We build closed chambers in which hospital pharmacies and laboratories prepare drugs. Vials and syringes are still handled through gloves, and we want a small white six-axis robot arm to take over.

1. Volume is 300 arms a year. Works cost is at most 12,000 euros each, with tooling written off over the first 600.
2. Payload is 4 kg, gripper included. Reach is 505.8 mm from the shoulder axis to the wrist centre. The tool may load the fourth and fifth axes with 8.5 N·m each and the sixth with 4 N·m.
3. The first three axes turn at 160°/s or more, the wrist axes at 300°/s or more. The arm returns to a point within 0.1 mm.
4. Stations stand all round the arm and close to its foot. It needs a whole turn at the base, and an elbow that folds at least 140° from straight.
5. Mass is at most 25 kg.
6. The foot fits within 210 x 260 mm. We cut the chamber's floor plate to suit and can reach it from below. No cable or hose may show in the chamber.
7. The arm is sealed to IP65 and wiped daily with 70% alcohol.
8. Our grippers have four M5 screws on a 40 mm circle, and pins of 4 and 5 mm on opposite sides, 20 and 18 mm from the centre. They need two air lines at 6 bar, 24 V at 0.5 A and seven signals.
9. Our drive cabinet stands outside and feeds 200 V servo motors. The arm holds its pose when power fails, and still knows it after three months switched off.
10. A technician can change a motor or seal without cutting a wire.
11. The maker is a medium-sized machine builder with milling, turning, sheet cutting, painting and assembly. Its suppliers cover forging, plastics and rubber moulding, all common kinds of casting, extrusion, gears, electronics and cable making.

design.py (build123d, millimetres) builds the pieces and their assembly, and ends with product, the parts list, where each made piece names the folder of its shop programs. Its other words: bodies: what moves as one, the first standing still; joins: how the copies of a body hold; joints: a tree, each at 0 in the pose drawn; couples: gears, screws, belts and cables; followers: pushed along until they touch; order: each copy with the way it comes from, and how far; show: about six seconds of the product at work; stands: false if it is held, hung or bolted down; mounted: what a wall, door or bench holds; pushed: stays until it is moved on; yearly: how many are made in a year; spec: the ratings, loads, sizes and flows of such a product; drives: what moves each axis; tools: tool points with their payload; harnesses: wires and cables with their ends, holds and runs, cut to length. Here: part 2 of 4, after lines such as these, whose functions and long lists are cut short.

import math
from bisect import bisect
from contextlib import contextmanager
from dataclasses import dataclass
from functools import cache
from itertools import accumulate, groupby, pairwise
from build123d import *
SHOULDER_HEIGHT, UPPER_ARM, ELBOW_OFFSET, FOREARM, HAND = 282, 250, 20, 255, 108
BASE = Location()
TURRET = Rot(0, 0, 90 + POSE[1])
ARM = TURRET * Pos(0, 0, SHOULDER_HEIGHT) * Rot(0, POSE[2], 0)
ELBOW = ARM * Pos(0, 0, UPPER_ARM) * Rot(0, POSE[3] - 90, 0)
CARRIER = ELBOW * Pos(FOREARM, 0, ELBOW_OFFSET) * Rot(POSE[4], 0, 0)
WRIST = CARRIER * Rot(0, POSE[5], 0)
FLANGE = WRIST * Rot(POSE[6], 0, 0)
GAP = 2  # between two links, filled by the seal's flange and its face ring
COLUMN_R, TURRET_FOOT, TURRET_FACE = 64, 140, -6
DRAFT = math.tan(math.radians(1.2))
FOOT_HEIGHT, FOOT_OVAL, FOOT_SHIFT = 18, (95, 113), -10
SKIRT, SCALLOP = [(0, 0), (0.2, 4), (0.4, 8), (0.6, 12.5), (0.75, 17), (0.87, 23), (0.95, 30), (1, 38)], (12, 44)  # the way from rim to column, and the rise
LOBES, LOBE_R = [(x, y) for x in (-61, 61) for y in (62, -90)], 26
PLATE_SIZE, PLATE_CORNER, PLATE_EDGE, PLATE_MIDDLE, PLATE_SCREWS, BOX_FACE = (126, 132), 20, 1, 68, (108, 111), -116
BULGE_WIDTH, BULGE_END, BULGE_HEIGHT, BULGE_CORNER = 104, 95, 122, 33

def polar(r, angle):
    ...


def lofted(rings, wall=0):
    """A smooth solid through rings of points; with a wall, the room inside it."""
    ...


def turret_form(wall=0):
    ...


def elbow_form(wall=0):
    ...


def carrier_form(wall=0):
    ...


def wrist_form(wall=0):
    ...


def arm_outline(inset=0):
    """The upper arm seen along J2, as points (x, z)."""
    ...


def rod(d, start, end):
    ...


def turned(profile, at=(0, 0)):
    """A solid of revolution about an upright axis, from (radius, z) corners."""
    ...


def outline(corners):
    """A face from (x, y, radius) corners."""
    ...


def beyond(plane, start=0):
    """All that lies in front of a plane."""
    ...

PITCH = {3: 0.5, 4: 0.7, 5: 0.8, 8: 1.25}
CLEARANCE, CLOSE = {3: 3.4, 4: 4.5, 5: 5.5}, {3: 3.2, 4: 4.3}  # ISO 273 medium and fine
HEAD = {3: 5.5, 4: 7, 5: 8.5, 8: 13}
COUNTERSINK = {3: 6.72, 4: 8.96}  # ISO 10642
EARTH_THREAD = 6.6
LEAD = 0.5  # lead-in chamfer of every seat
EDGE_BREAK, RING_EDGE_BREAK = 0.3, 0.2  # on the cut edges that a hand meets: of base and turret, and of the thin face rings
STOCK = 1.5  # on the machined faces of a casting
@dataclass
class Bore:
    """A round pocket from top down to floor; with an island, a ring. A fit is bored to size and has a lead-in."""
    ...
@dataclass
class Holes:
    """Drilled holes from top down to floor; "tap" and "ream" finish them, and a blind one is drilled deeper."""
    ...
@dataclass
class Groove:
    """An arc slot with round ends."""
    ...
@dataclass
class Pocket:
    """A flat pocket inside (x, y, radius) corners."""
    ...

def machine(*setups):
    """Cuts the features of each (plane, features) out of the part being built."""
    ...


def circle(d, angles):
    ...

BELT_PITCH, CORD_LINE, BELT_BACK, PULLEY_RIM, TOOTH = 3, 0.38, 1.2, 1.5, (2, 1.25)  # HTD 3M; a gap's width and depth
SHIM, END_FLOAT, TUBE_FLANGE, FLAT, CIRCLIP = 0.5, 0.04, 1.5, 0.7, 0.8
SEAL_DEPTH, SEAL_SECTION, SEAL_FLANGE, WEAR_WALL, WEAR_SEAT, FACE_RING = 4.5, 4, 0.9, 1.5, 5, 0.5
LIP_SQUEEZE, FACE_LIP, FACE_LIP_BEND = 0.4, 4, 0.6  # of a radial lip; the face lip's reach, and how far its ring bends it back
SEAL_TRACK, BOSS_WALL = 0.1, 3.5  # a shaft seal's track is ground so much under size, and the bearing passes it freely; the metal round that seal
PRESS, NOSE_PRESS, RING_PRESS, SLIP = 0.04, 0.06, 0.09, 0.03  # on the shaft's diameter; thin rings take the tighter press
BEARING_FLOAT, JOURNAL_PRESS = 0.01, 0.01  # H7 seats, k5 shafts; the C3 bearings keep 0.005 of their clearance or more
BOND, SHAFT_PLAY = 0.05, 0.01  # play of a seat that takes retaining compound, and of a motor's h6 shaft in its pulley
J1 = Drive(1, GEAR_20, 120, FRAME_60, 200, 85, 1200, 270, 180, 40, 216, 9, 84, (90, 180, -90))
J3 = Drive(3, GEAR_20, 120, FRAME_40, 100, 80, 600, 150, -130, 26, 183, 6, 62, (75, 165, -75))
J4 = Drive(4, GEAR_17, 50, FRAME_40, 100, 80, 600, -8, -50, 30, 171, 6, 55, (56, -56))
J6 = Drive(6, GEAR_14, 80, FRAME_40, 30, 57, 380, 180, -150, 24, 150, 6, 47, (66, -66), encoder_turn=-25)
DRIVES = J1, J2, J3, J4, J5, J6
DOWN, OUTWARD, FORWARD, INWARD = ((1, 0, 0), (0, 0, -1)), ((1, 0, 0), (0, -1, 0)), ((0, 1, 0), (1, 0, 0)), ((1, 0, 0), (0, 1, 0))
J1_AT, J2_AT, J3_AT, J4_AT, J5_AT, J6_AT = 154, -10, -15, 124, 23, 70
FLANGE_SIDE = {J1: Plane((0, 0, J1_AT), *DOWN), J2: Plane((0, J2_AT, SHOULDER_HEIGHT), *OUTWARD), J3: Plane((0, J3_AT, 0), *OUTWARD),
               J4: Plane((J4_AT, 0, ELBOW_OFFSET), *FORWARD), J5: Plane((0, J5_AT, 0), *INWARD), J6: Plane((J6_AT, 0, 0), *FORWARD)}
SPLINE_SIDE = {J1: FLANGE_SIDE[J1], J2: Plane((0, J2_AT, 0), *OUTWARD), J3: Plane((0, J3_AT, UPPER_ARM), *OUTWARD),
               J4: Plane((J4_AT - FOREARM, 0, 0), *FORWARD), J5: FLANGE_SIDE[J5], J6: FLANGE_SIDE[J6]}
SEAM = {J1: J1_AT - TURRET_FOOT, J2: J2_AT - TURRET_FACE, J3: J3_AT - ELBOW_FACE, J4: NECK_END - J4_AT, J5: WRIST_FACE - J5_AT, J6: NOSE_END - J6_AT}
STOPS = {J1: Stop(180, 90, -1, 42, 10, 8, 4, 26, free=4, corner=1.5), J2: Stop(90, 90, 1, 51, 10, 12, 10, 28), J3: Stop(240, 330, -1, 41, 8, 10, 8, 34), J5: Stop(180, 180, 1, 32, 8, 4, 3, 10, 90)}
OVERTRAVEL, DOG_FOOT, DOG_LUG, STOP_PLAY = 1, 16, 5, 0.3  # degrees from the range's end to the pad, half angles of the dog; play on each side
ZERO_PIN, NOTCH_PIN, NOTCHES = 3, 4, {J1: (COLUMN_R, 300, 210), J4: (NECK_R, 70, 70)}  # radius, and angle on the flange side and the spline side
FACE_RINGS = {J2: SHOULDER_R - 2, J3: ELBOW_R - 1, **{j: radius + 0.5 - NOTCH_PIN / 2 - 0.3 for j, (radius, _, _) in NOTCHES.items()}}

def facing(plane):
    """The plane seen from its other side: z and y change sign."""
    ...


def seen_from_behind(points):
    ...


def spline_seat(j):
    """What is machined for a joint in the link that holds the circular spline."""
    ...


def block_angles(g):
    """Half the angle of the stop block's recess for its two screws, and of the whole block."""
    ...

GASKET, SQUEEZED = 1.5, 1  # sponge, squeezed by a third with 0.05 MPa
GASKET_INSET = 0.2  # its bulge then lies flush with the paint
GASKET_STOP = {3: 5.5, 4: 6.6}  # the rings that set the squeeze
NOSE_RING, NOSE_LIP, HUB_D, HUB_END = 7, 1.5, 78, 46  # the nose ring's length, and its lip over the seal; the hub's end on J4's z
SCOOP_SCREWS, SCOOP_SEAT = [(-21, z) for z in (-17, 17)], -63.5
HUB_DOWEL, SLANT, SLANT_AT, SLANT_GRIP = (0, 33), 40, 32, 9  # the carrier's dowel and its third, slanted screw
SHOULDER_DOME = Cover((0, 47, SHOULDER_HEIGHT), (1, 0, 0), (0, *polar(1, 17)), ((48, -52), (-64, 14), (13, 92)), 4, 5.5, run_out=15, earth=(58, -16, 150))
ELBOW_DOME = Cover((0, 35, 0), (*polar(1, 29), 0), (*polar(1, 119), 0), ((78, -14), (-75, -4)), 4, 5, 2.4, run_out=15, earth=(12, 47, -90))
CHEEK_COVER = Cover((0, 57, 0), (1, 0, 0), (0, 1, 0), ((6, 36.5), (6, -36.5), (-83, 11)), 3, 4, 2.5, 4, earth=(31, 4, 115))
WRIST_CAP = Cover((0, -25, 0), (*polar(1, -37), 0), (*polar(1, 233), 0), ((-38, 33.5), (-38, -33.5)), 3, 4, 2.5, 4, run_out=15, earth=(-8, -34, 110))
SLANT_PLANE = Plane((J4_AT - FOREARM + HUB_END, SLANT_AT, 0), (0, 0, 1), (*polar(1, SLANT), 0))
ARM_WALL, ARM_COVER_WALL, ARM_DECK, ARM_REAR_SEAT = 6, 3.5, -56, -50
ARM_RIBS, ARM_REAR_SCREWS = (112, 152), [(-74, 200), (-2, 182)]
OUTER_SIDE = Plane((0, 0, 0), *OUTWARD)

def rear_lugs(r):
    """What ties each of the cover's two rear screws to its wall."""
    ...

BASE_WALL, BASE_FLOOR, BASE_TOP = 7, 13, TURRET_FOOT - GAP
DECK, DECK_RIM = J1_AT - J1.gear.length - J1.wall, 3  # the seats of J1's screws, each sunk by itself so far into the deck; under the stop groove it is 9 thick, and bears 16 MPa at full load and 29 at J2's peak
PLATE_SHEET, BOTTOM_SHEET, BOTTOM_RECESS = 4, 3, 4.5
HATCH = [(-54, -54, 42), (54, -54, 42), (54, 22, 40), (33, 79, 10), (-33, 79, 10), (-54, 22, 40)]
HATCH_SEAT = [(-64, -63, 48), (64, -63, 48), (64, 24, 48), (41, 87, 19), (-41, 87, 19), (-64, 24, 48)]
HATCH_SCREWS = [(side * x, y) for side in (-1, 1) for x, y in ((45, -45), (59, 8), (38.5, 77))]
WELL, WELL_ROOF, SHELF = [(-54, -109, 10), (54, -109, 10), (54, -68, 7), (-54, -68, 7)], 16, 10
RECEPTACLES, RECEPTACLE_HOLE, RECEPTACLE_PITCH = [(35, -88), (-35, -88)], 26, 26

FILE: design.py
AIR_INLETS, BREATHER, EARTH = [(-8.5, -81), (8.5, -81)], (-8, -98.5), (8, -100)
FOOT_BOLTS, FOOT_DOWELS = [(x * 66 / 61, y) for x, y in LOBES], [(-82, -13), (82, -13)]
BOARD_AT, BOARD_SIZE, BOARD_PITCH = (0, -90, 91), (98, 54), (88, 44)
BOARD_HOLES = [(i * BOARD_PITCH[0] / 2, k * BOARD_PITCH[1] / 2) for i in (-1, 1) for k in (-1, 1)]
PLATE_HOLES = [(i * PLATE_SCREWS[0] / 2, k * PLATE_SCREWS[1] / 2) for i in (-1, 1) for k in (-1, 1)]
RECEPTACLE_SCREWS = [(i * RECEPTACLE_PITCH / 2, k * RECEPTACLE_PITCH / 2) for i in (-1, 1) for k in (-1, 1)]
BOX_OPENING = [(-55, WELL_ROOF + SHELF, 5), (55, WELL_ROOF + SHELF, 5), (55, 127, 24), (-55, 127, 24)]
EARTH_BOSSES = [(44, 52), (-44, 52)]
BOX_BOSSES = [*((x, z + BOARD_AT[2]) for x, z in BOARD_HOLES), *EARTH_BOSSES]


def foot_outline(z):
    inset = 2 * DRAFT * z
    with BuildSketch(Plane.XY.offset(z)) as sketch:
        with Locations((0, FOOT_SHIFT)):
            Ellipse(FOOT_OVAL[0] - inset, FOOT_OVAL[1] - inset)
        with Locations(*LOBES):
            Circle(LOBE_R - inset)
        fillet([v for v in sketch.vertices() if abs(math.hypot(v.X / (FOOT_OVAL[0] - inset), (v.Y - FOOT_SHIFT) / (FOOT_OVAL[1] - inset)) - 1) < 1e-4 and abs(v.Y - FOOT_SHIFT) > 1], 14)
    return sketch.sketch.face().outer_wire()


def bulge(wall, bottom):
    """The J1 motor's room at the front of the base."""
    def ring(z):
        half, end = BULGE_WIDTH / 2 - wall - 2.7 * DRAFT * z, BULGE_END - wall - 1.5 * DRAFT * z
        return Pos(0, 0, z) * outline([(-half, 0, 20), (half, 0, 20), (half, end, BULGE_CORNER - wall), (-half, end, BULGE_CORNER - wall)]).outer_wire()
    solid = Solid.make_loft([ring(bottom), ring(BULGE_HEIGHT - wall * 1.5)], ruled=True)
    return solid.fillet(4 if wall else 7, solid.edges().group_by(Axis.Z)[-1])


def skirt():
    """The foot's slope up to the column, dished over each lobe."""
    def spot(angle, share, rise):
        c, s = polar(1, angle)
        x, y, _ = Vector((FOOT_OVAL[0] - 4) * c, (FOOT_OVAL[1] - 4) * s + FOOT_SHIFT) * (1 - share) + Vector(c, s) * (COLUMN_R - 0.5) * share
        t = min(max((min(math.dist((x, y), lobe) for lobe in LOBES) - SCALLOP[0]) / (SCALLOP[1] - SCALLOP[0]), 0), 1) if share <= 1 else 1
        return Vector(x, y, FOOT_HEIGHT - 0.8 + rise * (0.03 + 0.97 * t * t * (3 - 2 * t)))
    return lofted([[spot(angle, *row) for angle in range(-90, 270, 5)] for row in [*SKIRT, (1.2, SKIRT[-1][1] + 14)]])


@cache
def base_skin(stock=0):
    half, top = PLATE_SIZE[0] / 2, PLATE_MIDDLE + PLATE_SIZE[1] / 2 - 0.7
    with BuildPart() as foot:
        add(Solid.make_loft([foot_outline(-stock), foot_outline(FOOT_HEIGHT)], ruled=True))
        fillet(foot.edges().group_by(Axis.Z)[-1], 4)
    with BuildPart() as part:
        add(turned([(0, 8), (COLUMN_R + DRAFT * (BASE_TOP - 8), 8), (COLUMN_R - DRAFT * stock, BASE_TOP + stock), (0, BASE_TOP + stock)]))
        add(bulge(0, 4))
        fillet([e for e in part.edges(Select.NEW) if e.center().Z > 10], 5)
        lean = DRAFT * top
        extrude(OUTER_SIDE * outline([(-half - 1.5, -stock, 0), (half + 1.5, -stock, 0), (half + 1.5 - lean, top, PLATE_CORNER - 1), (lean - half - 1.5, top, PLATE_CORNER - 1)]), 12 - BOX_FACE, dir=(0, -1, 0))
        fillet([e for e in part.edges(Select.NEW) if e.center().Z > 10], 2.5)
        add([foot.part, skirt()], clean=False)
    return part.part


@cache
def base_room():
    deck = DECK - DECK_RIM
    drum = rod(2 * COLUMN_R - 16, (0, 0, deck), (0, 0, 150))
    with BuildPart() as part:
        add(turned([(0, BASE_FLOOR), (COLUMN_R - 5, BASE_FLOOR), (COLUMN_R - BASE_WALL, deck - 3), (COLUMN_R - BASE_WALL - 3, deck), (0, deck)]))
        add(bulge(BASE_WALL, BASE_FLOOR).cut(drum))
        box = Solid.extrude(OUTER_SIDE * outline(BOX_OPENING), (0, BOX_FACE - 8, 0))
        web = outline([(-14, -4.5, 4.4), (14, -4.5, 4.4), (14, 4.5, 4.4), (-14, 4.5, 4.4)])
        bosses = [Solid.extrude(Plane((math.copysign(abs(x) + 9.5, x), BOARD_AT[1] + 2, z), *OUTWARD) * web, (0, 11, 0)) for x, z in BOX_BOSSES]
        bosses += [rod(8, (x, BOARD_AT[1] - STOCK, z), (x, BOARD_AT[1] + 3, z)) for x, z in BOX_BOSSES]
        bosses.append(rod(8, (*EARTH, WELL_ROOF), (*EARTH, WELL_ROOF + SHELF + 2.5)))
        add(box.cut(drum, *bosses))
        extrude(Pos(0, 0, -3) * outline(HATCH), BASE_FLOOR + 5, dir=(0, 0, 1))
    return part.part


def base_underside():
    flip, corners = seen_from_behind, lambda points: [(x, -y, r) for x, y, r in points]
    shelf = -WELL_ROOF - SHELF - 1
    return facing(Plane.XY), [
        Pocket("bottom plate's seat", corners(HATCH_SEAT), 0, -BOTTOM_RECESS), Pocket("connector well", corners(WELL), 0, -WELL_ROOF),
        Bore("J1 pulley's room", 46, DECK_RIM - DECK, J1.gear.boss - J1.wall - DECK), Bore("J1 screw seats", 7.5, DECK_RIM - DECK, -DECK, J1.inner_holes),
        Bore("receptacle holes", RECEPTACLE_HOLE, -WELL_ROOF, shelf, flip(RECEPTACLES)),
        Holes("foot bolts", 8, 0, -11.5, flip(FOOT_BOLTS), "tap", True), Holes("foot dowels", 6, 0, -8, flip(FOOT_DOWELS), "ream", True),
        Holes("bottom plate screws", 3, -BOTTOM_RECESS, -BOTTOM_RECESS - 4.8, flip(HATCH_SCREWS), "tap", True),
        Holes("receptacle screws", 3, -WELL_ROOF, -WELL_ROOF - 6.3, flip([(x + u, y + v) for x, y in RECEPTACLES for u, v in RECEPTACLE_SCREWS]), "tap", True),
        Holes("air inlets and breather", 8, -WELL_ROOF, shelf, flip([*AIR_INLETS, BREATHER]), "tap"), Holes("earth screw", 4, -WELL_ROOF, -WELL_ROOF - EARTH_THREAD, flip([EARTH]), "tap", True)]


def base_rear():
    seat = -BOARD_AT[1]
    return OUTER_SIDE, [Bore("bosses", 10, seat + STOCK, seat, BOX_BOSSES), Holes("plate screws", 4, -BOX_FACE, -BOX_FACE - 7.2, [(x, z + PLATE_MIDDLE) for x, z in PLATE_HOLES], "tap", True),
                        Holes("board screws", 3, seat, seat - 7.5, BOX_BOSSES[:4], "tap", True), Holes("earth screw", 4, seat, seat - 8, EARTH_BOSSES, "tap", True)]


def make_base():
    """Bolted and plugged from below; it holds the J1 motor and the battery board."""
    with BuildPart() as part:
        add(base_skin(), clean=False)
        add(beyond(OUTER_SIDE, -BOX_FACE), mode=Mode.SUBTRACT, clean=False)
        add(base_room(), mode=Mode.SUBTRACT, clean=False)
        machine(base_underside(), spline_seat(J1), base_rear())
    return part.part


# ---------------------------------------------------------------- Flat plates and gaskets
def flat(sketch, thickness):
    with BuildPart() as part:
        extrude(sketch, thickness, dir=(0, 0, 1))
    return part.part


def make_gasket_stop(size):
    with BuildSketch() as ring:
        Circle(GASKET_STOP[size] / 2)
        Circle((size + 0.3) / 2, mode=Mode.SUBTRACT)
    return flat(ring.sketch, SQUEEZED)


def square_outline(inset=0, hole=CLEARANCE[4]):
    with BuildSketch() as sketch:
        RectangleRounded(PLATE_SIZE[0] - 2 * inset, PLATE_SIZE[1] - 2 * inset, PLATE_CORNER - inset)
        with Locations(*PLATE_HOLES):
            Circle(hole / 2, mode=Mode.SUBTRACT)
    return sketch.sketch


def make_square_plate():
    with BuildPart() as part:
        extrude(square_outline(), PLATE_SHEET)
        fillet(part.faces().sort_by(Axis.Z)[-1].outer_wire().edges(), PLATE_EDGE)
    return part.part


def make_square_gasket():
    return flat(square_outline(0.8, GASKET_STOP[4]) - Pos(0, -PLATE_MIDDLE) * outline(BOX_OPENING), GASKET)


def hatch_outline(hole=CLEARANCE[3]):
    with BuildSketch() as sketch:
        add(outline(HATCH_SEAT))
        offset(amount=-0.4)
        with Locations(*HATCH_SCREWS):
            Circle(hole / 2, mode=Mode.SUBTRACT)
    return sketch.sketch


def make_bottom_plate():
    with BuildPart() as part:
        extrude(hatch_outline(), BOTTOM_SHEET)
        with Locations(*((x, y, BOTTOM_SHEET) for x, y in HATCH_SCREWS)):
            CounterSinkHole(CLEARANCE[3] / 2, COUNTERSINK[3] / 2, counter_sink_angle=90)
    return part.part


def make_bottom_gasket():
    return flat(hatch_outline(GASKET_STOP[3]) - outline(HATCH), GASKET)


def seam_gasket(outer, inner, screws, size):
    with BuildSketch() as sketch:
        add(outer)
        add(inner, mode=Mode.SUBTRACT)
        with Locations(*screws):
            Circle(GASKET_STOP[size] / 2 + 1.8)
        add(outer, mode=Mode.INTERSECT)
        with Locations(*screws):
            Circle(GASKET_STOP[size] / 2, mode=Mode.SUBTRACT)
    return flat(sketch.sketch, GASKET)


def smooth_face(points):
    return Face(Wire([Edge.make_spline([Vector(p) for p in points], periodic=True)]))


def cover_gasket(form, cover):
    def edge(wall):
        rim = cover.plane.location.inverse() * form(wall).cut(beyond(cover.plane)).faces().filter_by(cover.plane)[0].outer_wire()
        points = [tuple(rim.position_at(k / 64))[:2] for k in range(64)]
        return smooth_face(points if smooth_face(points).normal_at().Z > 0 else points[::-1])
    return seam_gasket(edge(GASKET_INSET), edge(cover.link_wall), cover.screws, cover.screw)


def make_shoulder_gasket():
    return cover_gasket(turret_form, SHOULDER_DOME)


def make_elbow_gasket():
    return cover_gasket(elbow_form, ELBOW_DOME)


def make_cheek_gasket():
    return cover_gasket(carrier_form, CHEEK_COVER)


def make_wrist_gasket():
    return cover_gasket(wrist_form, WRIST_CAP)


def make_arm_gasket():
    edge = smooth_face(arm_outline(GASKET_INSET))
    with BuildSketch() as sketch:
        add(edge)
        add(smooth_face(arm_outline(ARM_WALL)), mode=Mode.SUBTRACT)
        add(rear_lugs(6))
        add(edge, mode=Mode.INTERSECT)
        with Locations(*ARM_REAR_SCREWS):
            Circle(GASKET_STOP[4] / 2, mode=Mode.SUBTRACT)
    return flat(sketch.sketch, GASKET)


# ---------------------------------------------------------------- Turned and milled pieces of the joints
FLANGE_D, FLANGE_RECESS, FLANGE_GROOVE = 56, 18, (2.2, 1.5, 0.8)  # the groove: behind the face, width, depth
TOOL_THREADS, TOOL_DOWELS = circle(40, (45, 135, 225, 315)), {4: (0, 20), 5: (0, -18)}  # the tool's face: 4 x M5 on PCD 40, two H7 dowel holes
FLANGE_END = HAND - J6_AT
SOCKET_FACE, SWIVEL_SHAFT, SWIVEL_FLAT = FLANGE_END - 3, 13.4, 1.4  # the recess's floor; the bore for the swivel's shaft, and the length of the flat that drives it


def revolved(profile, *setups):
    with BuildPart() as part:
        with BuildSketch(Plane.XZ):
            Polygon(*profile, align=None)
        revolve(axis=Axis.Z)
        machine(*setups)
    return part.part


def sleeve(bore, od, start, end, lead=0):
    """The half section of a ring, with a lead-in on each edge."""
    a, b = bore / 2, od / 2
    if not lead:
        return [(a, start), (b, start), (b, end), (a, end)]
    return [(a + lead, start), (b - lead, start), (b, start + lead), (b, end - lead), (b - lead, end), (a + lead, end), (a, end - lead), (a, start + lead)]


def wear_ring_profile(j):
    """It carries the seal's lip. On a spigot it centres the gear; pressed into a bore it closes by 0.07 and stays clear of it. z = 0 is its link's face."""
    od, end = j.gear.od + 2 * WEAR_WALL, GAP + SEAL_DEPTH
    return sleeve(j.gear.od + 0.2, od + RING_PRESS, -WEAR_SEAT, end, 0.4) if SEAM[j] > 0 else sleeve(j.gear.od, od, 0, end, 0.4)


def make_wear_ring(j):
    return revolved(wear_ring_profile(j))


def seal_track(j):
    return {J4: HUB_D, J6: FLANGE_D}.get(j, j.gear.od + 2 * WEAR_WALL)


def make_face_ring(j):
    """Bright-rolled sheet, centred on the seal's track and bonded to the link's face; the face lip runs on it."""
    with BuildPart() as part:
        with BuildSketch():
            Circle(FACE_RINGS[j])
            Circle(seal_track(j) / 2 + 0.15, mode=Mode.SUBTRACT)
        extrude(amount=FACE_RING)
        chamfer(part.faces().sort_by(Axis.Z)[-1].outer_wire().edges(), RING_EDGE_BREAK)
    return part.part


def joint_seal_sides(j):
    """The half section as moulded, from the radial lip's end to the face lip's: the side that runs, and the side that is seated. z = 0 is the seat's mouth."""
    a, tip, end, free = seal_track(j) / 2, FACE_RINGS[j] - 0.5, SEAL_DEPTH - 0.5, FACE_RING - GAP - FACE_LIP_BEND
    b, root = a + SEAL_SECTION, tip - FACE_LIP
    running = [(a + 0.2, end), (a - LIP_SQUEEZE, end - 0.8), (a + 1, 0.6), (a + 1, -SEAL_FLANGE), (root, -SEAL_FLANGE), (tip - 0.3, free), (tip, free + 0.8)]
    seated = [running[0], (a + 1.1, end), (a + 2, 1.2), (b - 1.1, 1.2), (b - 1, SEAL_DEPTH), (b - 0.3, SEAL_DEPTH), (b, end), (b, 0), (root + 0.3, 0), running[-1]]
    return running, seated


def make_joint_seal(j):
    """Bonded into its seat. The radial lip holds the gear's side; the face lip springs on its ring just under the skin, and food-grade grease between the two feeds both."""
    running, seated = joint_seal_sides(j)
    return revolved(running + seated[-2:0:-1])


def guide_tube_profile(j):
    """z = 0 is its flange's back."""
    g = j.gear
    r, flange, end = g.bore / 2 - 0.3, (g.seal[1] - BOND) / 2, TUBE_FLANGE + g.far_seal + g.length + j.shaft_end + 0.5
    wall = 0.8 if g.size == 14 else 1.5
    bore = r - wall
    return [(bore + 1.2, 0), (flange - 0.4, 0), (flange, 0.4), (flange, TUBE_FLANGE), (r, TUBE_FLANGE), (r, end), (bore + 0.4 * wall, end), (bore, end - 1.5), (bore, TUBE_FLANGE)]


def make_guide_tube(j):
    """Keeps the harness off the fast hollow shaft, and is lined with PTFE. The shoulder under its flange holds it square."""
    return revolved(guide_tube_profile(j))


def pillar_profile(j):
    """z = 0 is its head's top."""
    r, end = j.pillar[0] / 2, j.plate_start + (j.gear.length - j.gear.relief - STOPS[J1].free) * (j is J1) - 0.1
    seat = end - j.plate_start + j.wall + DECK_RIM * (j is J1)
    return [(0, 0), (r + 0.6, 0), (r + 0.6, 1.9), (r + PRESS / 2, 1.9), (r + PRESS / 2, seat), (r - 0.2, seat + 0.8), (r - 0.2, end), (0, end)]


def pillar_thread(j):
    end, size = pillar_profile(j)[-1][1], j.pillar[1]
    return Holes("plate screw", size, end, end - 2 * size - 1.5, [(0, 0)], "tap", True)


def make_pillar(j):
    """Pressed through the gear's seat from outside; it carries the motor plate, and leads the motor's heat into the casting."""
    return revolved(pillar_profile(j), (Plane.XY, [pillar_thread(j)]))


def hub_bore(j, on_motor):
    return j.frame.shaft if on_motor else j.gear.hub


def wheel_profile(j, on_motor):
    """The turned blank of a pulley, with its one flange at z = 0. On the gear's shaft the bore is finished with its flat."""
    bore, r, end = hub_bore(j, on_motor) / 2 - (0 if on_motor else FLAT + 0.3), j.wheel(on_motor)[1], j.pulley_length
    return [(bore, 0), (r + PULLEY_RIM, 0), (r + PULLEY_RIM, 1), (r, 1), (r, end), (bore, end)]


def flatted(d):
    """A round with one flat, toward +x."""
    with BuildSketch() as sketch:
        Circle(d / 2)
        with Locations((d - FLAT, 0)):
            Rectangle(d, d, mode=Mode.SUBTRACT)
    return sketch.sketch


def key_top(f):
    """From the motor's axis to the back of its key, toward +x."""
    width, _, depth = f.key
    return f.shaft / 2 - depth + width


KEY_PLAY, KEY_FIT, SET_SCREW = 0.2, 0.02, 4  # over the key; off its width (h9 in a JS9 keyway)


def set_screw_holes(j):
    """One over the key and one a quarter turn on, each through a tooth."""
    teeth, r = j.wheel(True)
    features = [Bore("way through the teeth", CLEARANCE[3], r, r - 1.6), Holes("set screw", 3, r, j.frame.shaft / 2 - 1, [(0, 0)], "tap")]
    return [(Plane((0, 0, (j.pulley_length + 1) / 2), (*polar(1, angle + 90), 0), (*polar(1, angle), 0)), features) for angle in (0, teeth // 4 * 360 / teeth)]


def make_pulley(j, on_motor):
    """HTD 3M. The two pulleys of a belt have their flanges on opposite sides."""
    (width, depth), (teeth, r) = TOOTH, j.wheel(on_motor)
    with BuildPart() as part:
        add(revolved(wheel_profile(j, on_motor)))
        with BuildSketch(Plane.XY.offset(1)):
            with PolarLocations(r - depth + width, teeth, 180 / teeth):
                SlotOverall(2 * width, width)
        extrude(amount=j.pulley_length, mode=Mode.SUBTRACT)
        if on_motor:
            Box(key_top(j.frame) + KEY_PLAY, j.frame.key[0], j.pulley_length, align=(Align.MIN, Align.CENTER, Align.MIN), mode=Mode.SUBTRACT)
            machine(*set_screw_holes(j))
        else:
            extrude(flatted(hub_bore(j, False)), j.pulley_length, mode=Mode.SUBTRACT)
    return part.part


def wrapped(ears):
    """The outline that a taut band takes round (centre, radius) ears."""
    reach = lambda ear, angle: Vector(ear[0]).dot(Vector(polar(1, angle))) + ear[1]
    ears = [ear for ear, _ in groupby(max(ears, key=lambda ear: reach(ear, angle % 360 + 0.1)) for angle in range(361))][:-1]
    ways = [(Vector(b) - Vector(a), p - q) for (a, p), (b, q) in zip(ears, ears[1:] + ears[:1])]
    normals = [math.degrees(math.atan2(way.Y, way.X) - math.acos(step / way.length)) for way, step in ways]
    on = lambda ear, angle: Vector(ear[0]) + Vector(polar(ear[1], angle))
    arcs = [Edge.make_three_point_arc(on(ear, a), on(ear, a + (b - a) % 360 / 2), on(ear, b)) for ear, a, b in zip(ears, normals[-1:] + normals, normals)]
    return Face(Wire(arcs + [Edge.make_line(on(p, a), on(q, a)) for p, q, a in zip(ears, ears[1:] + ears[:1], normals)]))


def motor_holes(j):
    return [(x + j.centres, y) for x, y in circle(j.frame.bolt_circle, j.frame.angles)]


def plate_threads(j):
    return Plane.XY, [Holes("motor screws", j.frame.screw, j.frame.plate, 0, motor_holes(j), "tap")]


LOOM_BAY, LOOM_BAY_R = polar(36, 115), 16  # in J3's plate, where the harness passes on its way to J4


def make_motor_plate(j):
    """x points to the motor; the slots set the belt's tension."""
    pillars, size = circle(j.pillar_circle, j.pillar_angles), j.pillar[1]
    ears = [(at, size + 2.5) for at in pillars] + [(at, j.frame.screw + 0.5) for at in motor_holes(j)] + [((j.centres, 0), j.frame.body / 2)]
    with BuildPart() as part:
        with BuildSketch() as sketch:
            add(wrapped(ears))
            Circle(j.gear.bore / 2 + 4, mode=Mode.SUBTRACT)
            with Locations((j.centres, 0)):
                Circle(j.frame.pilot / 2 + 0.15, mode=Mode.SUBTRACT)
            with Locations(*pillars):
                SlotCenterToCenter(2, CLEARANCE[size], mode=Mode.SUBTRACT)
            if j is J3:
                with Locations(LOOM_BAY):
                    Circle(LOOM_BAY_R, mode=Mode.SUBTRACT)
                fillet(sketch.vertices().sort_by_distance((*LOOM_BAY, 0))[:2], 3)
        extrude(amount=j.frame.plate)
        machine(plate_threads(j))
    return part.part


def output_profile(j, od, pilot, end, bore):
    """The half section of a turned piece that sits on a circular spline: its pilot, and the seats of bearing and seal. bore: the corners from its end to the floor of those seats."""
    g, seat, seal = j.gear, (j.gear.bearing[1] + BEARING_FLOAT) / 2, j.gear.seal[1] / 2
    start, shoulder = g.length - pilot, g.length + g.far_seat
    outside = [(g.spline / 2 + LEAD, start), (od / 2 - 0.5, start), (od / 2, start + 1), (od / 2, end - LEAD), (od / 2 - LEAD, end)]
    seats = [(seal, bore[-1][1]), (seal, shoulder + 0.3), (seal + 0.3, shoulder), (seat, shoulder), (seat, g.length + LEAD), (seat + LEAD, g.length)]
    return [*outside, *bore, *seats, (g.spline / 2, g.length), (g.spline / 2, start + LEAD)]


HUB_PLAY, HUB_GROOVE = 0.14, (3.5, 2, 1.1)  # the O-ring's groove: behind the end, width, depth


def grooved(profile, end, groove):
    (back, width, depth), r = groove, profile[2][0]
    return [*profile[:3], (r, end - back - width), (r - depth, end - back - width), (r - depth, end - back), (r, end - back), *profile[3:]]


def hub_profile():
    r, floor = J4.gear.seal[1] / 2 - 1, J4.gear.length + J4.gear.far_seal + TUBE_FLANGE
    return grooved(output_profile(J4, HUB_D - HUB_PLAY, 2, HUB_END, [(r + 1, HUB_END), (r, HUB_END - 1), (r, floor)]), HUB_END, HUB_GROOVE)


def sunk_screws(j, end, grip):
    seat = j.gear.length + grip
    return [Holes("inner bolt circle", CLOSE[3], end, j.gear.length - 0.5, j.inner_holes), Bore("screw heads", 6, end, seat, j.inner_holes)]


HUB_GRIP, FLANGE_GRIP = 12, 8


def hub_holes():
    return Plane.XY, [*sunk_screws(J4, HUB_END, HUB_GRIP), Holes("carrier screws", 4, HUB_END, HUB_END - 10, SCOOP_SCREWS, "tap", True), Holes("dowel hole", 4, HUB_END, HUB_END - 5, [HUB_DOWEL], "ream", True)]


def hub_slant_hole():
    return Plane(SPLINE_SIDE[J4].location.inverse() * SLANT_PLANE.location), [Bore("spot face", 6, 3, -2.6), Holes("slanted screw", 4, -2.6, -8.5, [(0, 0)], "tap", True)]


def make_wrist_hub():
    """J4's output: the seal runs on it, and the carrier is screwed to it."""
    return revolved(hub_profile(), hub_holes(), hub_slant_hole())


def flange_profile():
    """As turned: the front of the bore is finished with its flat."""
    r, recess, floor, flat_start = SWIVEL_SHAFT / 2, FLANGE_RECESS / 2, J6.gear.length + J6.gear.far_seal, SOCKET_FACE - SWIVEL_FLAT
    bore = [(recess + LEAD, FLANGE_END), (recess, FLANGE_END - LEAD), (recess, SOCKET_FACE), (r - FLAT - 0.3, SOCKET_FACE), (r - FLAT - 0.3, flat_start), (r, flat_start), (r, floor + LEAD), (r + LEAD, floor)]
    return grooved(output_profile(J6, FLANGE_D, 4, FLANGE_END, bore), FLANGE_END, FLANGE_GROOVE)


def flange_holes():
    dowels = [Holes("tool dowel", d, FLANGE_END, FLANGE_END - 6, [at], "ream", True) for d, at in TOOL_DOWELS.items()]
    return Plane.XY, [*sunk_screws(J6, FLANGE_END, FLANGE_GRIP), Holes("tool threads", 5, FLANGE_END, FLANGE_END - 8, TOOL_THREADS, "tap", True), *dowels]


def make_tool_flange():
    """It slides off the swivel's shaft once its eight screws are out."""
    with BuildPart() as part:
        add(revolved(flange_profile(), flange_holes()))
        extrude(flatted(SWIVEL_SHAFT), FLANGE_END, mode=Mode.SUBTRACT)
    return part.part


def nose_ring_profile():
    """Closes the nose over the J6 gear and holds the flange's seal, whose wiper fills its bore. With the flange off, a puller grips behind ring and seal."""
    r, seal, end, start = (J6.gear.od + 1 + NOSE_PRESS) / 2, FLANGE_D / 2 + SEAL_SECTION, SEAM[J6], SEAM[J6] - NOSE_RING
    return [(seal + LEAD, start), (r - LEAD, start), (r, start + 1), (r, end), (FLANGE_D / 2 + 1, end), (FLANGE_D / 2 + 1, end - NOSE_LIP), (seal, end - NOSE_LIP), (seal, start + LEAD)]


def make_nose_ring():
    return revolved(nose_ring_profile())


def sector(j, width, start, end):
    """A piece of a ring along a joint's stop groove."""
    arcs = [[Vector(polar(STOPS[j].radius + side * width / 2, a)) for a in (start, (start + end) / 2, end)] for side in (-1, 1)]
    return Face(Wire([Edge.make_three_point_arc(*arcs[1]), Edge.make_line(arcs[1][2], arcs[0][2]), Edge.make_three_point_arc(*arcs[0][::-1]), Edge.make_line(arcs[0][0], arcs[1][0])]))


def block_sizes(j):
    """Half its angle, its width and height, and the floor and angles of what is milled out of it."""
    g, stop, (recess, half) = j.gear, STOPS[j], block_angles(j.gear)
    return half, 2 * (g.screw + 1 - STOP_PLAY), g.relief - g.ring + (stop.free or stop.depth) - 0.5, stop.seat, [(-recess, recess)]


def dog_sizes():
    g, stop = J1.gear, STOPS[J1]
    return DOG_FOOT, stop.width - 2 * STOP_PLAY, stop.depth + stop.free + g.relief - g.ring - STOP_PLAY, stop.depth, [(DOG_LUG, 2 * DOG_FOOT), (-2 * DOG_FOOT, -DOG_LUG)]


def stepped_arc(j, sizes, *setups, bevel=0):
    half, width, height, floor, recesses = sizes
    with BuildPart() as part:
        extrude(sector(j, width, -half, half), height, dir=(0, 0, 1))
        if bevel:
            chamfer(part.edges().group_by(Axis.Z)[0].filter_by(GeomType.CIRCLE), bevel)
        for start, end in recesses:
            extrude(Pos(0, 0, floor) * sector(j, width + 1, start, end), height, dir=(0, 0, 1), mode=Mode.SUBTRACT)
        machine(*setups)
    return part.part


DOWEL_RELIEF = 0.1  # one dowel sets the block along the groove; the other's hole is so much wider, and takes the 0.03 by which their distance scatters


def block_holes(j):
    g, seat = j.gear, STOPS[j].seat
    holes = [Holes("screw holes", CLOSE[g.screw], seat, -0.5, circle(g.outer_circle, (-180 / g.outer_count, 180 / g.outer_count))),
             Holes("close dowel hole", g.dowel[0], seat, -0.5, g.dowel_holes[:1], "ream", True), Holes("relieved dowel hole", g.dowel[0] + DOWEL_RELIEF, seat, -0.5, g.dowel_holes[1:], "ream", True)]
    return Plane.XY, holes + [Holes("zero pin", ZERO_PIN, seat, -0.5, [(STOPS[j].radius, 0)], "ream", True)] * (j not in NOTCHES)

def make_stop_block(j):
    """Sits under two of the gear's outer screws; an end of it meets a pad just past each end of the range. Peak torque gives under 450 MPa in it, and under 400 MPa of shear in the close dowel alone, half of what ISO 8734 pins bear."""
    return stepped_arc(j, block_sizes(j), block_holes(j))


def corner_bevel(j):
    """On pads and dog; it clears the radius in the groove's floor."""
    return 0.6 * STOPS[j].corner


def dog_relief():
    """The way of the gear's screw heads over the dog's lug."""
    stop = STOPS[J1]
    return Plane.XY, [Groove("way of the screw heads", 10, dog_sizes()[2], stop.depth + stop.free, J1.gear.od / 2 - 4.8, -DOG_FOOT, DOG_FOOT)]


def make_stop_dog():
    """Slides in the base's groove, greased; the wear ring's end keeps it down. The block passes over its foot, and takes it along by its lug."""
    return stepped_arc(J1, dog_sizes(), dog_relief(), bevel=corner_bevel(J1))


def pad_outline(j):
    stop = STOPS[j]
    with BuildSketch() as sketch:
        add(sector(j, stop.width, 0, stop.pad))
        with Locations(polar(stop.radius, stop.pad)):
            Circle(stop.width / 2)
    return sketch.sketch


def make_stop_pad(j):
    """Polyurethane of 70 Shore D. It fills the end of the groove, which holds it on three sides; its face is at the angle 0."""
    with BuildPart() as part:
        extrude(pad_outline(j), STOPS[j].depth, dir=(0, 0, 1))
        if corner_bevel(j):
            chamfer(part.edges().filter_by(GeomType.CIRCLE), corner_bevel(j))
    return part.part


# ---------------------------------------------------------------- Bought units
def race(g):
    """Radius, height and half diagonal of the crossed rollers' track."""
    return g.spline / 2 + 1, g.ring / 2 + 1, g.size / 7 + 0.6


def o_ring_seats(g):
    """Radius and height of the grooves in the gear's two faces."""
    return (g.outer_circle / 2 - g.screw, 0), (g.inner_circle / 2 - g.screw, g.length)


def takes_stop(g):
    return any(j.gear is g for j in STOPS)


def make_flexspline(g):
    """The hat-shaped flexspline, with the output bearing's outer ring."""
    (r, z, v), cup, od, seal = race(g), g.flexspline / 2, (g.od - SLIP) / 2, o_ring_seats(g)[0][0]
    profile = [(r + 0.5, 0), (seal - 0.7, 0), (seal - 0.7, 0.8), (seal + 0.7, 0.8), (seal + 0.7, 0), (od - 0.3, 0), (od, 0.3), (od, g.ring), (r + 0.5, g.ring), (r + 0.5, z + v - 0.5), (r + v, z), (r + 0.5, z - v + 0.5),
               (r + 0.5, 2), (cup, 2), (cup, g.length - 1.5), (cup - 0.7, g.length - 1.5), (cup - 0.7, 1.3), (r + 0.5, 1.3)]
    dowels = [Holes("stop block's dowels", g.dowel[0], g.ring, g.ring - g.dowel[1] / 2, g.dowel_holes)] * takes_stop(g)
    return revolved(profile, (Plane.XY, [Holes("outer bolt circle", CLEARANCE[g.screw], g.ring, -1, g.outer_holes), *dowels]))


def spline_threads(g):
    return Holes("inner bolt circle", g.screw, g.length, g.length - 10, circle(g.inner_circle, g.inner_angles))


def make_circular_spline(g):
    """The circular spline, with the output bearing's inner ring."""
    (r, z, v), cup, od, seal = race(g), g.flexspline / 2, (g.spline - SLIP) / 2, o_ring_seats(g)[1][0]
    profile = [(cup + 1, 3), (r + 0.4, 3), (r + 0.4, z - v - 0.1), (r - 0.5, z - v - 0.1), (r - 0.5, z - v + 0.5), (r - v, z), (r - 0.5, z + v - 0.5), (r - 0.5, z + v + 0.1), (r + 0.4, z + v + 0.1), (r + 0.4, g.ring), (od, g.ring),
               (od, g.length), (seal + 0.7, g.length), (seal + 0.7, g.length - 0.8), (seal - 0.7, g.length - 0.8), (seal - 0.7, g.length), (cup + 0.1, g.length), (cup + 0.1, g.ring), (cup + 1, g.ring)]
    return revolved(profile, (Plane.XY, [spline_threads(g)]))


def make_crossed_rollers(g):
    """The output bearing's rollers as one ring"""
    r, z, v = race(g)
    return revolved([(r - v + 0.03, z), (r, z - v + 0.03), (r + v - 0.03, z), (r, z + v - 0.03)])


def make_wave_generator(j):
    """The hollow input shaft with its cam and flexible bearing; z runs toward the motor's side."""
    g, r, width = j.gear, (j.gear.shaft + JOURNAL_PRESS) / 2, j.gear.bearing[2]
    cam = (g.ring - g.length, -2) if j.side > 0 else (2 - g.length, -g.ring)
    seat, clip, lobe = (hub_bore(j, False) - SLIP) / 2, j.pulley_start + j.pulley_length, g.flexspline / 2 - 0.75
    track, tail, back = (g.seal[0] - SEAL_TRACK) / 2, 0.5 - g.length - g.far_seal, -g.length - width
    profile = [(g.bore / 2, tail), (track - LEAD, tail), (track, tail + 0.8), (track, back), (r, back + 0.3), (r, -g.length), (r + 1, -g.length),
               (r + 1, cam[0]), (lobe, cam[0]), (lobe, cam[1]), (r + 1, cam[1]), (r + 1, 0), (r, 0), (r, width - 0.3), (track, width), (track, j.pulley_start - 0.6), (track - 0.15, j.pulley_start),
               (seat, j.pulley_start), (seat, clip), (seat - 0.4, clip), (seat - 0.4, clip + CIRCLIP + 0.05), (seat, clip + CIRCLIP + 0.05), (seat, j.shaft_end - 0.4), (seat - 0.4, j.shaft_end), (g.bore / 2, j.shaft_end)]
    with BuildPart() as part:
        add(revolved(profile))
        with Locations((seat - FLAT, 0, j.pulley_start)):
            Box(5, g.shaft, 20, align=(Align.MIN, Align.CENTER, Align.MIN), mode=Mode.SUBTRACT)
    return part.part


def make_bearing_ring(g, outer):
    """The rings of a sealed thin ball bearing; its balls are drawn with the inner one."""
    _, od, width = g.bearing
    middle, ball = (od + g.shaft) / 4, (od - g.shaft) / 8
    track = lambda gap: [(middle - ball / 2 + gap, width), (middle - ball / 2 + gap, width / 2 + ball), (middle + ball / 2 + gap, width / 2), (middle - ball / 2 + gap, width / 2 - ball), (middle - ball / 2 + gap, 0)]
    return revolved([(od / 2, 0), (od / 2, width), *track(0.04)] if outer else [(g.shaft / 2, width), (g.shaft / 2, 0), *track(0)[::-1]])


def make_shaft_seal(shaft, od, width, wiper=0):
    """A cased seal; z = 0 is its closed back, and its lip and groove face +z. With a wiper, a second lip stands so far out of the back."""
    a, b, end = shaft / 2, od / 2 + 0.05, width - 0.3
    back = [(a + 0.3, 0.6), (a - 0.2, -wiper), (a + 0.4, -wiper), (a + 1, 0)] if wiper else [(a + 0.7, 0.8), (a + 0.7, 0)]
    return revolved([*back, (b, 0), (b, width), (b - 0.8, width), (b - 0.8, 1), (a + 1.5, 1), (a + 0.9, end), (a + 0.3, end), (a - 0.25, end - 0.6)])


def make_dowel(d, length):
    with BuildPart() as part:
        Cylinder((d + JOURNAL_PRESS) / 2, length)
        chamfer(part.edges().filter_by(GeomType.CIRCLE), 0.3)
    return part.part


def make_circlip(g):
    with BuildPart() as part:
        add(revolved(sleeve(g.hub - 0.8, g.hub + 4, 0, CIRCLIP)))
        Box(g.shaft, 4, 3, align=(Align.MIN, Align.CENTER, Align.CENTER), mode=Mode.SUBTRACT)
    return part.part


def make_o_ring(radius, cord):
    with BuildPart() as part:
        Torus(radius, cord / 2)
    return part.part


def make_belt(j):
    """Its teeth are drawn on the free spans only"""
    (width, depth), (big, small) = TOOTH, (j.wheel(on_motor)[1] + 0.02 for on_motor in (False, True))
    band, slant = lambda more: wrapped([((0, 0), big + more), ((j.centres, 0), small + more)]), math.degrees(math.asin((big - small) / j.centres))
    with BuildPart() as part:
        with BuildSketch():
            add(band(BELT_BACK))
            add(band(0), mode=Mode.SUBTRACT)
            with Locations(*(Rot(0, 0, -side * slant) * Pos(j.centres / 2, side * (big - depth + width / 2 + 0.1)) for side in (-1, 1))):
                with GridLocations(BELT_PITCH, 0, int((j.centres - 18) // BELT_PITCH) + 1, 1):
                    Circle(width / 2 - 0.1)
        extrude(amount=j.belt)
    return part.part


POWER_SOCKET, ENCODER_SOCKET = (6.7, 8.7, 6), (3, 10.2, 4.4)  # the mouths of Nano-Fit 2x3 and JST GH 7


def stator_end(j):
    return j.motor_length - j.frame.brake[1] - j.frame.encoder[1]


def power_socket(j):
    return Rot(0, 0, j.socket) * Pos(j.frame.body / 2 + 4, 0, j.frame.flange + 12)


def encoder_socket(j):
    return Rot(0, 0, j.socket + j.encoder_turn) * Pos(j.frame.encoder[0] / 2 + 2, 0, j.motor_length - 8)


def make_stator(j):
    """The motor's case with its winding and power socket; z = 0 is the flange's face, and the shaft points to -z."""
    f, end = j.frame, stator_end(j)
    hole, core, holes = f.shaft / 2 + 0.02, 0.28 * f.body, circle(f.bolt_circle, f.angles)
    with BuildPart() as part:
        with BuildSketch():
            if len(holes) == 4:
                RectangleRounded(f.size, f.size, 5)
            else:
                SlotCenterToCenter(f.bolt_circle, 9, rotation=90)
        extrude(amount=f.flange)
        add(revolved([(0, -2.5), (f.pilot / 2, -2.5), (f.pilot / 2, 0), (f.body / 2, 0), (f.body / 2, end), (0, end)]))
        with Locations(power_socket(j)):
            Box(POWER_SOCKET[0] + 3, POWER_SOCKET[1] + 1.6, 9, align=(Align.CENTER, Align.CENTER, Align.MAX))
            Box(*POWER_SOCKET, align=(Align.CENTER, Align.CENTER, Align.MAX), mode=Mode.SUBTRACT)
        add(revolved([(0, -3), (hole, -3), (hole, 5), (core, 5), (core, end - 3), (hole, end - 3), (hole, end), (0, end)]), mode=Mode.SUBTRACT)
        machine((Plane.XY, [Holes("bolt holes", CLEARANCE[f.screw], f.flange, -1, holes)]))
    return part.part


def key_place(j):
    """The floor of the key's seat in the motor's shaft."""
    width, length, _ = j.frame.key
    return Plane((key_top(j.frame) - width, 0, j.pulley_start + 2 - j.motor_face + length / 2), (0, 0, 1), (1, 0, 0)).location


def make_key(f):
    width, length, _ = f.key
    with BuildPart() as part:
        with BuildSketch():
            SlotOverall(length, width - KEY_FIT)
        extrude(amount=width)
    return part.part


def make_rotor(j):
    f, end = j.frame, stator_end(j)
    r, core, tip, tail = (f.shaft - SHAFT_PLAY) / 2, 0.28 * f.body - 0.4, -j.motor_shaft, end + f.brake[1] + 4
    disc = end + 3
    with BuildPart() as part:
        add(revolved([(0, tip), (r, tip), (r, 5.1), (core, 5.1), (core, end - 3.1), (r, end - 3.1), (r, disc), (core + 3, disc), (core + 3, disc + 2), (r, disc + 2), (r, tail), (0, tail)]))
        add(key_place(j) * make_key(f), mode=Mode.SUBTRACT)
    return part.part


def make_brake(f):
    (d, length), hole, disc = f.brake, f.shaft / 2 + 0.5, 0.28 * f.body + 3.2
    return revolved([(hole, 0), (d / 2, 0), (d / 2, length), (hole, length), (hole, 5.15), (disc, 5.15), (disc, 2.85), (hole, 2.85)])


def make_encoder(f):
    (d, length), hole = f.encoder, f.shaft / 2 + 0.5
    with BuildPart() as part:
        add(revolved([(hole, 0), (d / 2, 0), (d / 2, length - 3), (d / 2 - 3, length), (0, length), (0, 5), (hole, 5)]))
        with Locations((d / 2 + 2, 0, length - 8)):
            Box(5, ENCODER_SOCKET[1] + 2, ENCODER_SOCKET[2] + 2, align=(Align.MAX, Align.CENTER, Align.CENTER))
            Box(*ENCODER_SOCKET, align=(Align.MAX, Align.CENTER, Align.CENTER), mode=Mode.SUBTRACT)
    return part.part


SCREW_WASHER = {3: (7, 0.5), 4: (9, 0.8)}  # ISO 10673


def make_screw(size, length, head="cap"):
    r, key, cone, (washer, lift) = size / 2, {3: 2.5, 4: 3, 5: 4}[size], COUNTERSINK.get(size, 0) / 2, SCREW_WASHER.get(size, (0, 0))
    shank = [(0, -length), (r - 0.4, -length), (r, 0.4 - length)]
    cap = [(HEAD[size] / 2, 0), (HEAD[size] / 2, 0.9 * size), (HEAD[size] / 2 - 0.1 * size, size), (0, size)]
    top, key, profile = {"cap": (size, key, [(r, 0), *cap]), "washer": (size + lift, key, [(r, 0), (washer / 2, 0), (washer / 2, lift), *((x, z + lift) for x, z in cap)]),
                         "button": (0.55 * size, key - 0.5, [(r, 0), (0, 0)]), "sunk": (0, key - 0.5, [(r, r - cone), (cone, 0), (0, 0)]), "set": (0, 1.5, [(r, 0), (0, 0)])}[head]
    with BuildPart() as part:
        add(revolved(shank + profile))
        if head == "button":
            with BuildSketch(Plane.XZ):
                with BuildLine():
                    edge = Polyline((0.4 * size, top), (0, top), (0, 0), (0.95 * size, 0), (0.95 * size, 0.1 * size))
                    RadiusArc(edge @ 0, edge @ 1, 1.1 * size)
                make_face()
            revolve(axis=Axis.Z)
        with BuildSketch(Plane.XY.offset(top)):
            RegularPolygon(key / 2, 6, major_radius=False)
        extrude(amount=-size * (0.35 if head == "button" else 0.5), mode=Mode.SUBTRACT)
    return part.part


LOCK_WASHER, BONDED_SEAL = 0.5, 1


def make_washer(size, od, thickness):
    return revolved(sleeve(size + 0.1, od, 0, thickness))


CLAMP_REACH, CLAMP_TAB, CLAMP_BAND = {3: 11.5, 4: 14}, 1.6, 1.3


def spacer_stud(size, through):
    return through + size + 1


def make_spacer(size, length, through):
    """A hexagon spacer; its stud passes through a plate of that thickness."""
    with BuildPart() as part:
        with BuildSketch():
            RegularPolygon(HEAD[size] / 2, 6, major_radius=False)
        extrude(amount=length)
        add(revolved(sleeve(0, size, -spacer_stud(size, through), 0)))
        with Locations((0, 0, length)):
            Hole(size / 2, 2 * size)
    return part.part


def make_cable_clamp(bundle, size):
    """z = 0 is its tab's underside; the cable runs along y."""
    with BuildPart() as part:
        with BuildSketch(Plane.XZ):
            with Locations((CLAMP_REACH[size] / 2 - size, CLAMP_TAB / 2)):
                Rectangle(CLAMP_REACH[size], CLAMP_TAB)
            with Locations((CLAMP_REACH[size], CLAMP_TAB / 2)):
                Circle(bundle / 2 + CLAMP_BAND)
                Circle(bundle / 2, mode=Mode.SUBTRACT)
        extrude(amount=size + 0.5, both=True)
        Hole(CLEARANCE[size] / 2)
    return part.part


RECEPTACLE_FLANGE, RECEPTACLE_BACK, RECEPTACLE_SEAL = 2.5, 14, 15


def make_receptacle():
    """z = 0 is the panel's face; the plug is pushed in from +z, and its release sleeve stays outside the well."""
    with BuildPart() as part:
        with BuildSketch():
            RectangleRounded(RECEPTACLE_PITCH + 7, RECEPTACLE_PITCH + 7, 3.5)
            with Locations(*RECEPTACLE_SCREWS):
                Circle(CLEARANCE[3] / 2, mode=Mode.SUBTRACT)
        extrude(amount=RECEPTACLE_FLANGE)
        add(revolved([(0, -RECEPTACLE_BACK), (RECEPTACLE_HOLE / 2 - 0.3, -RECEPTACLE_BACK), (RECEPTACLE_HOLE / 2 - 0.3, 0), (14, 0), (14, 15), (12, 15), (12, 3), (0, 3)]))
        add(revolved(sleeve(2 * RECEPTACLE_SEAL - 1.4, 2 * RECEPTACLE_SEAL + 1.4, 0, 0.8)), mode=Mode.SUBTRACT)
        with Locations((11.6, 0, 8)):
            Box(1.6, 2.4, 12)
    return part.part


AIR_UNION_BACK = 17


def make_air_union():
    with BuildPart() as part:
        with BuildSketch():
            RegularPolygon(HEAD[8] / 2, 6, major_radius=False)
        extrude(amount=5)
        add(revolved([(0, -AIR_UNION_BACK), (3.3, -AIR_UNION_BACK), (3.3, -SHELF), (4, -SHELF), (4, 0), (4.8, 0), (4.8, 14), (0, 14)]))
        Hole(1)
    return part.part


def make_breather():
    """Its membrane lets the arm breathe under the foot as it warms and cools, so that no pressure stands on the seals."""
    with BuildPart() as part:
        with BuildSketch():
            RegularPolygon(HEAD[8] / 2, 6, major_radius=False)
        extrude(amount=5)
        add(revolved(sleeve(0, 8, -SHELF, 0)))
        add(revolved(sleeve(0, 4, -SHELF, 4)), mode=Mode.SUBTRACT)
    return part.part


SWIVEL, SWIVEL_EARS, SWIVEL_TURN = (23, 18), 1.5, -40  # the collar's size; how its ports and socket are turned from the motor
SWIVEL_PORTS, SWIVEL_SOCKET, SWIVEL_SOCKET_AT = [(3, y) for y in (-3.5, 3.5)], (4.4, 12.7, 3), (-5, 0)  # two M3 ports; the mouth of a JST GH 9
TOOL_SOCKET, TOOL_SOCKET_AT, SWIVEL_SEAL, NIPPLE = (3.6, 8, 6), (-2.4, 0), SOCKET_FACE - SWIVEL_FLAT - 1.3, 7.5
AIR_PORTS, PORT_DEPTH = [(2.5, y) for y in (-2.7, 2.7)], 4  # M3, each in a flat of 5 across for the sealing ring of a miniature fitting


def swivel_back():
    return Pos(0, 0, SWIVEL[1]) * Rot(0, 0, SWIVEL_TURN)


def make_swivel_collar():
    """Its ears lie under the motor plate's screws, which are tightened once the shaft has found its place."""
    with BuildPart() as part:
        with BuildSketch():
            for angle in J6.pillar_angles:
                with Locations(polar(J6.pillar_circle / 4, angle)):
                    SlotCenterToCenter(J6.pillar_circle / 2, 7, rotation=angle)
            with Locations(*circle(J6.pillar_circle, J6.pillar_angles)):
                Circle(CLEARANCE[3] / 2, mode=Mode.SUBTRACT)
        extrude(amount=SWIVEL_EARS)
        add(revolved(sleeve(0, SWIVEL[0], 0, SWIVEL[1])))
        add(revolved(sleeve(0, SWIVEL_SHAFT, 0, SWIVEL[1] - 4.5)), mode=Mode.SUBTRACT)
        with Locations(swivel_back()):
            with Locations(*SWIVEL_PORTS):
                Hole(1.5, 4)
            with Locations(SWIVEL_SOCKET_AT):
                Box(*SWIVEL_SOCKET, align=(Align.CENTER, Align.CENTER, Align.MAX), mode=Mode.SUBTRACT)
    return part.part


def make_swivel_shaft():
    """The flange turns it by a flat; an O-ring seals it there. Its nose holds the tool's socket on one side, and two threaded air ports on the other."""
    start = 5 - J6.motor_face - SWIVEL[1]
    with BuildPart() as part:
        add(revolved(sleeve(0, SWIVEL_SHAFT - BOND, start, SOCKET_FACE - SWIVEL_FLAT - 0.1)))
        extrude(flatted(SWIVEL_SHAFT - BOND), SOCKET_FACE)
        chamfer(part.edges().group_by(Axis.Z)[-1], 0.3)
        add(revolved(sleeve(SWIVEL_SHAFT - 1.6, SWIVEL_SHAFT + 1, SWIVEL_SEAL - 0.7, SWIVEL_SEAL + 0.7)), mode=Mode.SUBTRACT)
        with BuildSketch(Plane.XY.offset(SOCKET_FACE)), Locations(TOOL_SOCKET_AT):
            SlotOverall(TOOL_SOCKET[1], TOOL_SOCKET[0], rotation=90)
        extrude(amount=-TOOL_SOCKET[2], mode=Mode.SUBTRACT)
        with Locations(*((*at, SOCKET_FACE) for at in AIR_PORTS)):
            Hole(1.5, PORT_DEPTH)
            Hole(1, SOCKET_FACE + J6.motor_face + 5)
    return part.part


def make_tool_socket():
    width, length, depth = TOOL_SOCKET
    with BuildPart() as part:
        with BuildSketch():
            SlotOverall(length, width, rotation=90)
        extrude(amount=-depth)
        for x, count in ((-0.55, 5), (0.55, 4)):
            with Locations((x, 0)), GridLocations(0, 1.27, 1, count):  # the Micro-D 9 pattern
                Hole(0.3, 4)
    return part.part


def make_hose_nipple():
    with BuildPart() as part:
        with BuildSketch():
            RegularPolygon(2.25, 6, major_radius=False)
        extrude(amount=2.5)
        add(revolved([(0, -3), (1.5, -3), (1.5, 0), (1.1, 2.5), (1.1, 5), (1.4, 5), (1, NIPPLE), (0, NIPPLE)]))
        Hole(0.75)
    return part.part


def make_socket_cap():
    return revolved(sleeve(0, FLANGE_RECESS + 0.6, 0, 2.4))


BOARD_THICKNESS, BOARD_CORNER = 1.6, 5
CELL_AT, CELL_PEGS = (0, 14), ((-23.25, 6), (23.25, -6))  # holder for an AA cell


def make_battery_board():
    with BuildPart() as part:
        with BuildSketch():
            RectangleRounded(*BOARD_SIZE, BOARD_CORNER)
            with Locations(*BOARD_HOLES):
                Circle(1.6, mode=Mode.SUBTRACT)
            with Locations(CELL_AT), Locations(*CELL_PEGS):
                Circle(1.3, mode=Mode.SUBTRACT)
        extrude(amount=BOARD_THICKNESS)
    return part.part


# ---------------------------------------------------------------- Parts list
WHITE, STEEL, DARK = "#e8e5e2 paint", "stainless steel", "black rubber"
CAST, ALLOY, STRONG_ALLOY, STAINLESS = "aluminium A356", "aluminium 6061-T6", "aluminium 7075-T6", "stainless steel 304"  # the castings are heat treated to T6 before machining
LINKS = {"base": BASE, "turret": TURRET, "upper arm": ARM, "elbow": ELBOW, "carrier": CARRIER, "wrist": WRIST, "flange": FLANGE}
FLANGE_LINK = dict(zip(DRIVES, ("turret", "turret", "elbow", "elbow", "wrist", "wrist")))
SPLINE_LINK = dict(zip(DRIVES, ("base", "upper arm", "upper arm", "carrier", "carrier", "flange")))
OVER = Rot(180, 0, 0)
pieces, makers, places, bodies, joins, benches, parts = {}, {}, {}, {link: [] for link in LINKS}, [], [[]], {}


def made(name, material, finish, maker, *sizes):
    pieces.setdefault(name, {"folder": name.lower().replace(" ", "_"), "material": material, "finish": finish})
    makers.setdefault(name, (maker, sizes))
    return name


def bought(name, sold_as, maker, *sizes, **facts):
    pieces.setdefault(name, {"bought": sold_as, **facts})
    makers.setdefault(name, (maker, sizes))
    return name


def thread(size, start, end, male=False, at=(0, 0)):
    return {"male": male, "d": size, "pitch": PITCH[size], "from": [*at, start], "to": [*at, end]}


SCREWS = {  # kind: name, standard, grade, head, finish
    "inside": ("Screw", "ISO4762", "12.9 with locking patch", "cap", "blackened steel"),
    "outside": ("Stainless screw", "ISO4762", "A4-80 with locking patch", "cap", STEEL),
    "button": ("Button screw", "ISO7380", "A4-80 with locking patch", "button", STEEL),
    "sealing": ("Sealing screw", "ISO4762", "A4-80 with an FKM O-ring in a groove under its head, and locking patch", "cap", STEEL)}


def screw(size, length, kind):
    name, standard, grade, head, finish = SCREWS[kind]
    return bought(f"{name} M{size}x{length}", f"{standard} M{size}x{length} {grade}", make_screw, size, length, head, finish=finish)


def washer_screw(size, length):
    """For heads that bear on a casting: the washer brings 300 MPa down to 170."""
    shank = length - SCREW_WASHER[size][1]
    return bought(f"Washer screw M{size}x{length}", f"socket cap screw M{size}x{length} 12.9 with captive hardened washer and locking patch", make_screw, size, shank, "washer",
                  material="alloy steel 42CrMo4", finish="blackened steel", threads=[thread(size, 0, -shank, True)])


def sunk_screw(size, length):
    return bought(f"Sunk screw M{size}x{length}", f"ISO10642 M{size}x{length} A4-70 with locking patch", make_screw, size, length, "sunk", finish=STEEL)


def bonded_seal(size):
    """A stainless ring with a fluoroelastomer lip inside: the screw clamps through the steel."""
    return bought(f"Bonded seal M{size}", f"bonded seal washer for M{size}, stainless with FKM lip", make_washer, size, HEAD[size], BONDED_SEAL, material="stainless steel 316", finish=STEEL)


def point(place, x=0, y=0, z=0):
    return [round(v, 3) for v in (place * Pos(x, y, z)).position]


def way(place, x=0, y=0, z=1):
    return [round(v, 6) for v in (place * Pos(x, y, z)).position - place.position]


def copy_of(piece, body, place):
    places.setdefault(piece, []).append(place)
    bodies.setdefault(body, []).append(f"{piece}-{len(places[piece])}")
    return bodies[body][-1]


def step(names, coming=None, travel=40, **more):
    benches[-1].append({"put": names, **({"from": coming, "travel": travel} if coming else {}), **more})


def put(piece, body, spots, coming=None, travel=40, join=None, **more):
    """One step of the assembly; join is (the copy that takes it, how)."""
    names = [copy_of(piece, body, place) for place in (spots if isinstance(spots, list) else [spots])]
    step(names, coming, travel, **more)
    joins.extend([name, *join] for name in names if join)
    return names[-1]


def screws(size, length, body, place, points, z, kind="inside"):
    return put(screw(size, length, kind), body, [place * Pos(x, y, z) for x, y in points], way(place), length + 1)


def outside_screws(size, length, body, place, points, z, travel=60, kind="outside"):
    """An M3 brings its own seal; an M4 has a bonded seal under it."""
    if size == 3:
        return screws(size, length, body, place, points, z, "sealing")
    put(bonded_seal(size), body, [place * Pos(x, y, z) for x, y in points], way(place), travel)
    return screws(size, length, body, place, points, z + BONDED_SEAL, kind)


def earth_stud(body, place):
    """Gives the harness's end on it; the wire leaves along the place's x."""
    put(bought("Earth lock washer", "toothed lock washer DIN 6798 for M4", make_washer, 4, 8, LOCK_WASHER, material=STAINLESS, finish=STEEL), body, place, way(place))
    stud = put(bought("Earth screw", "ISO4762 M4x6 A4-80", make_screw, 4, 6, finish=STEEL), body, place * Pos(0, 0, LOCK_WASHER), way(place))
    return {"on": stud, "by": "ring M4", "at": point(place, z=LOCK_WASHER), "out": way(place, 1, 0, 0), "row": way(place)}


def lay_gasket(name, maker, body, seam, size, points):
    """Each screw stops on a steel ring. The rings are bonded on, so that they locate the gasket and can't drop into a drive when the cover is off."""
    put(made(f"Gasket stop M{size}", STAINLESS, STEEL, make_gasket_stop, size), body, [seam * Pos(*at) for at in points], way(seam), 20, (castings[body], "glue"))
    gasket = made(name, "foam", "#9a9794 rubber", maker)  # closed-cell silicone sponge
    put(gasket, body, seam * Pos(0, 0, (SQUEEZED - GASKET) / 2), way(seam), 90)


@contextmanager
def aside(name, coming=None, travel=40, **more):
    """A group that is built on its own bench and then fitted as one."""
    benches.append([])
    yield
    steps = benches.pop()
    benches[-1].append({"group": name, "steps": steps})
    step([f"@{name}"], coming, travel, **more)


def copies(piece):
    maker, sizes = makers[piece]
    shape = maker(*sizes)
    return [place * shape for place in places[piece]]


# ---------------------------------------------------------------- Building a joint
def on_flange(j):
    return LINKS[FLANGE_LINK[j]] * FLANGE_SIDE[j].location


def on_spline(j):
    return LINKS[SPLINE_LINK[j]] * SPLINE_SIDE[j].location


def motor_link(j):
    return (SPLINE_LINK if j.side > 0 else FLANGE_LINK)[j]


def motor_side(j):
    """z leaves the gear toward the motor's side, x points to the motor."""
    return on_spline(j) * Pos(0, 0, j.gear.length) * Rot(0, 0, j.angle) if j.side > 0 else on_flange(j) * Rot(0, 0, j.angle) * OVER
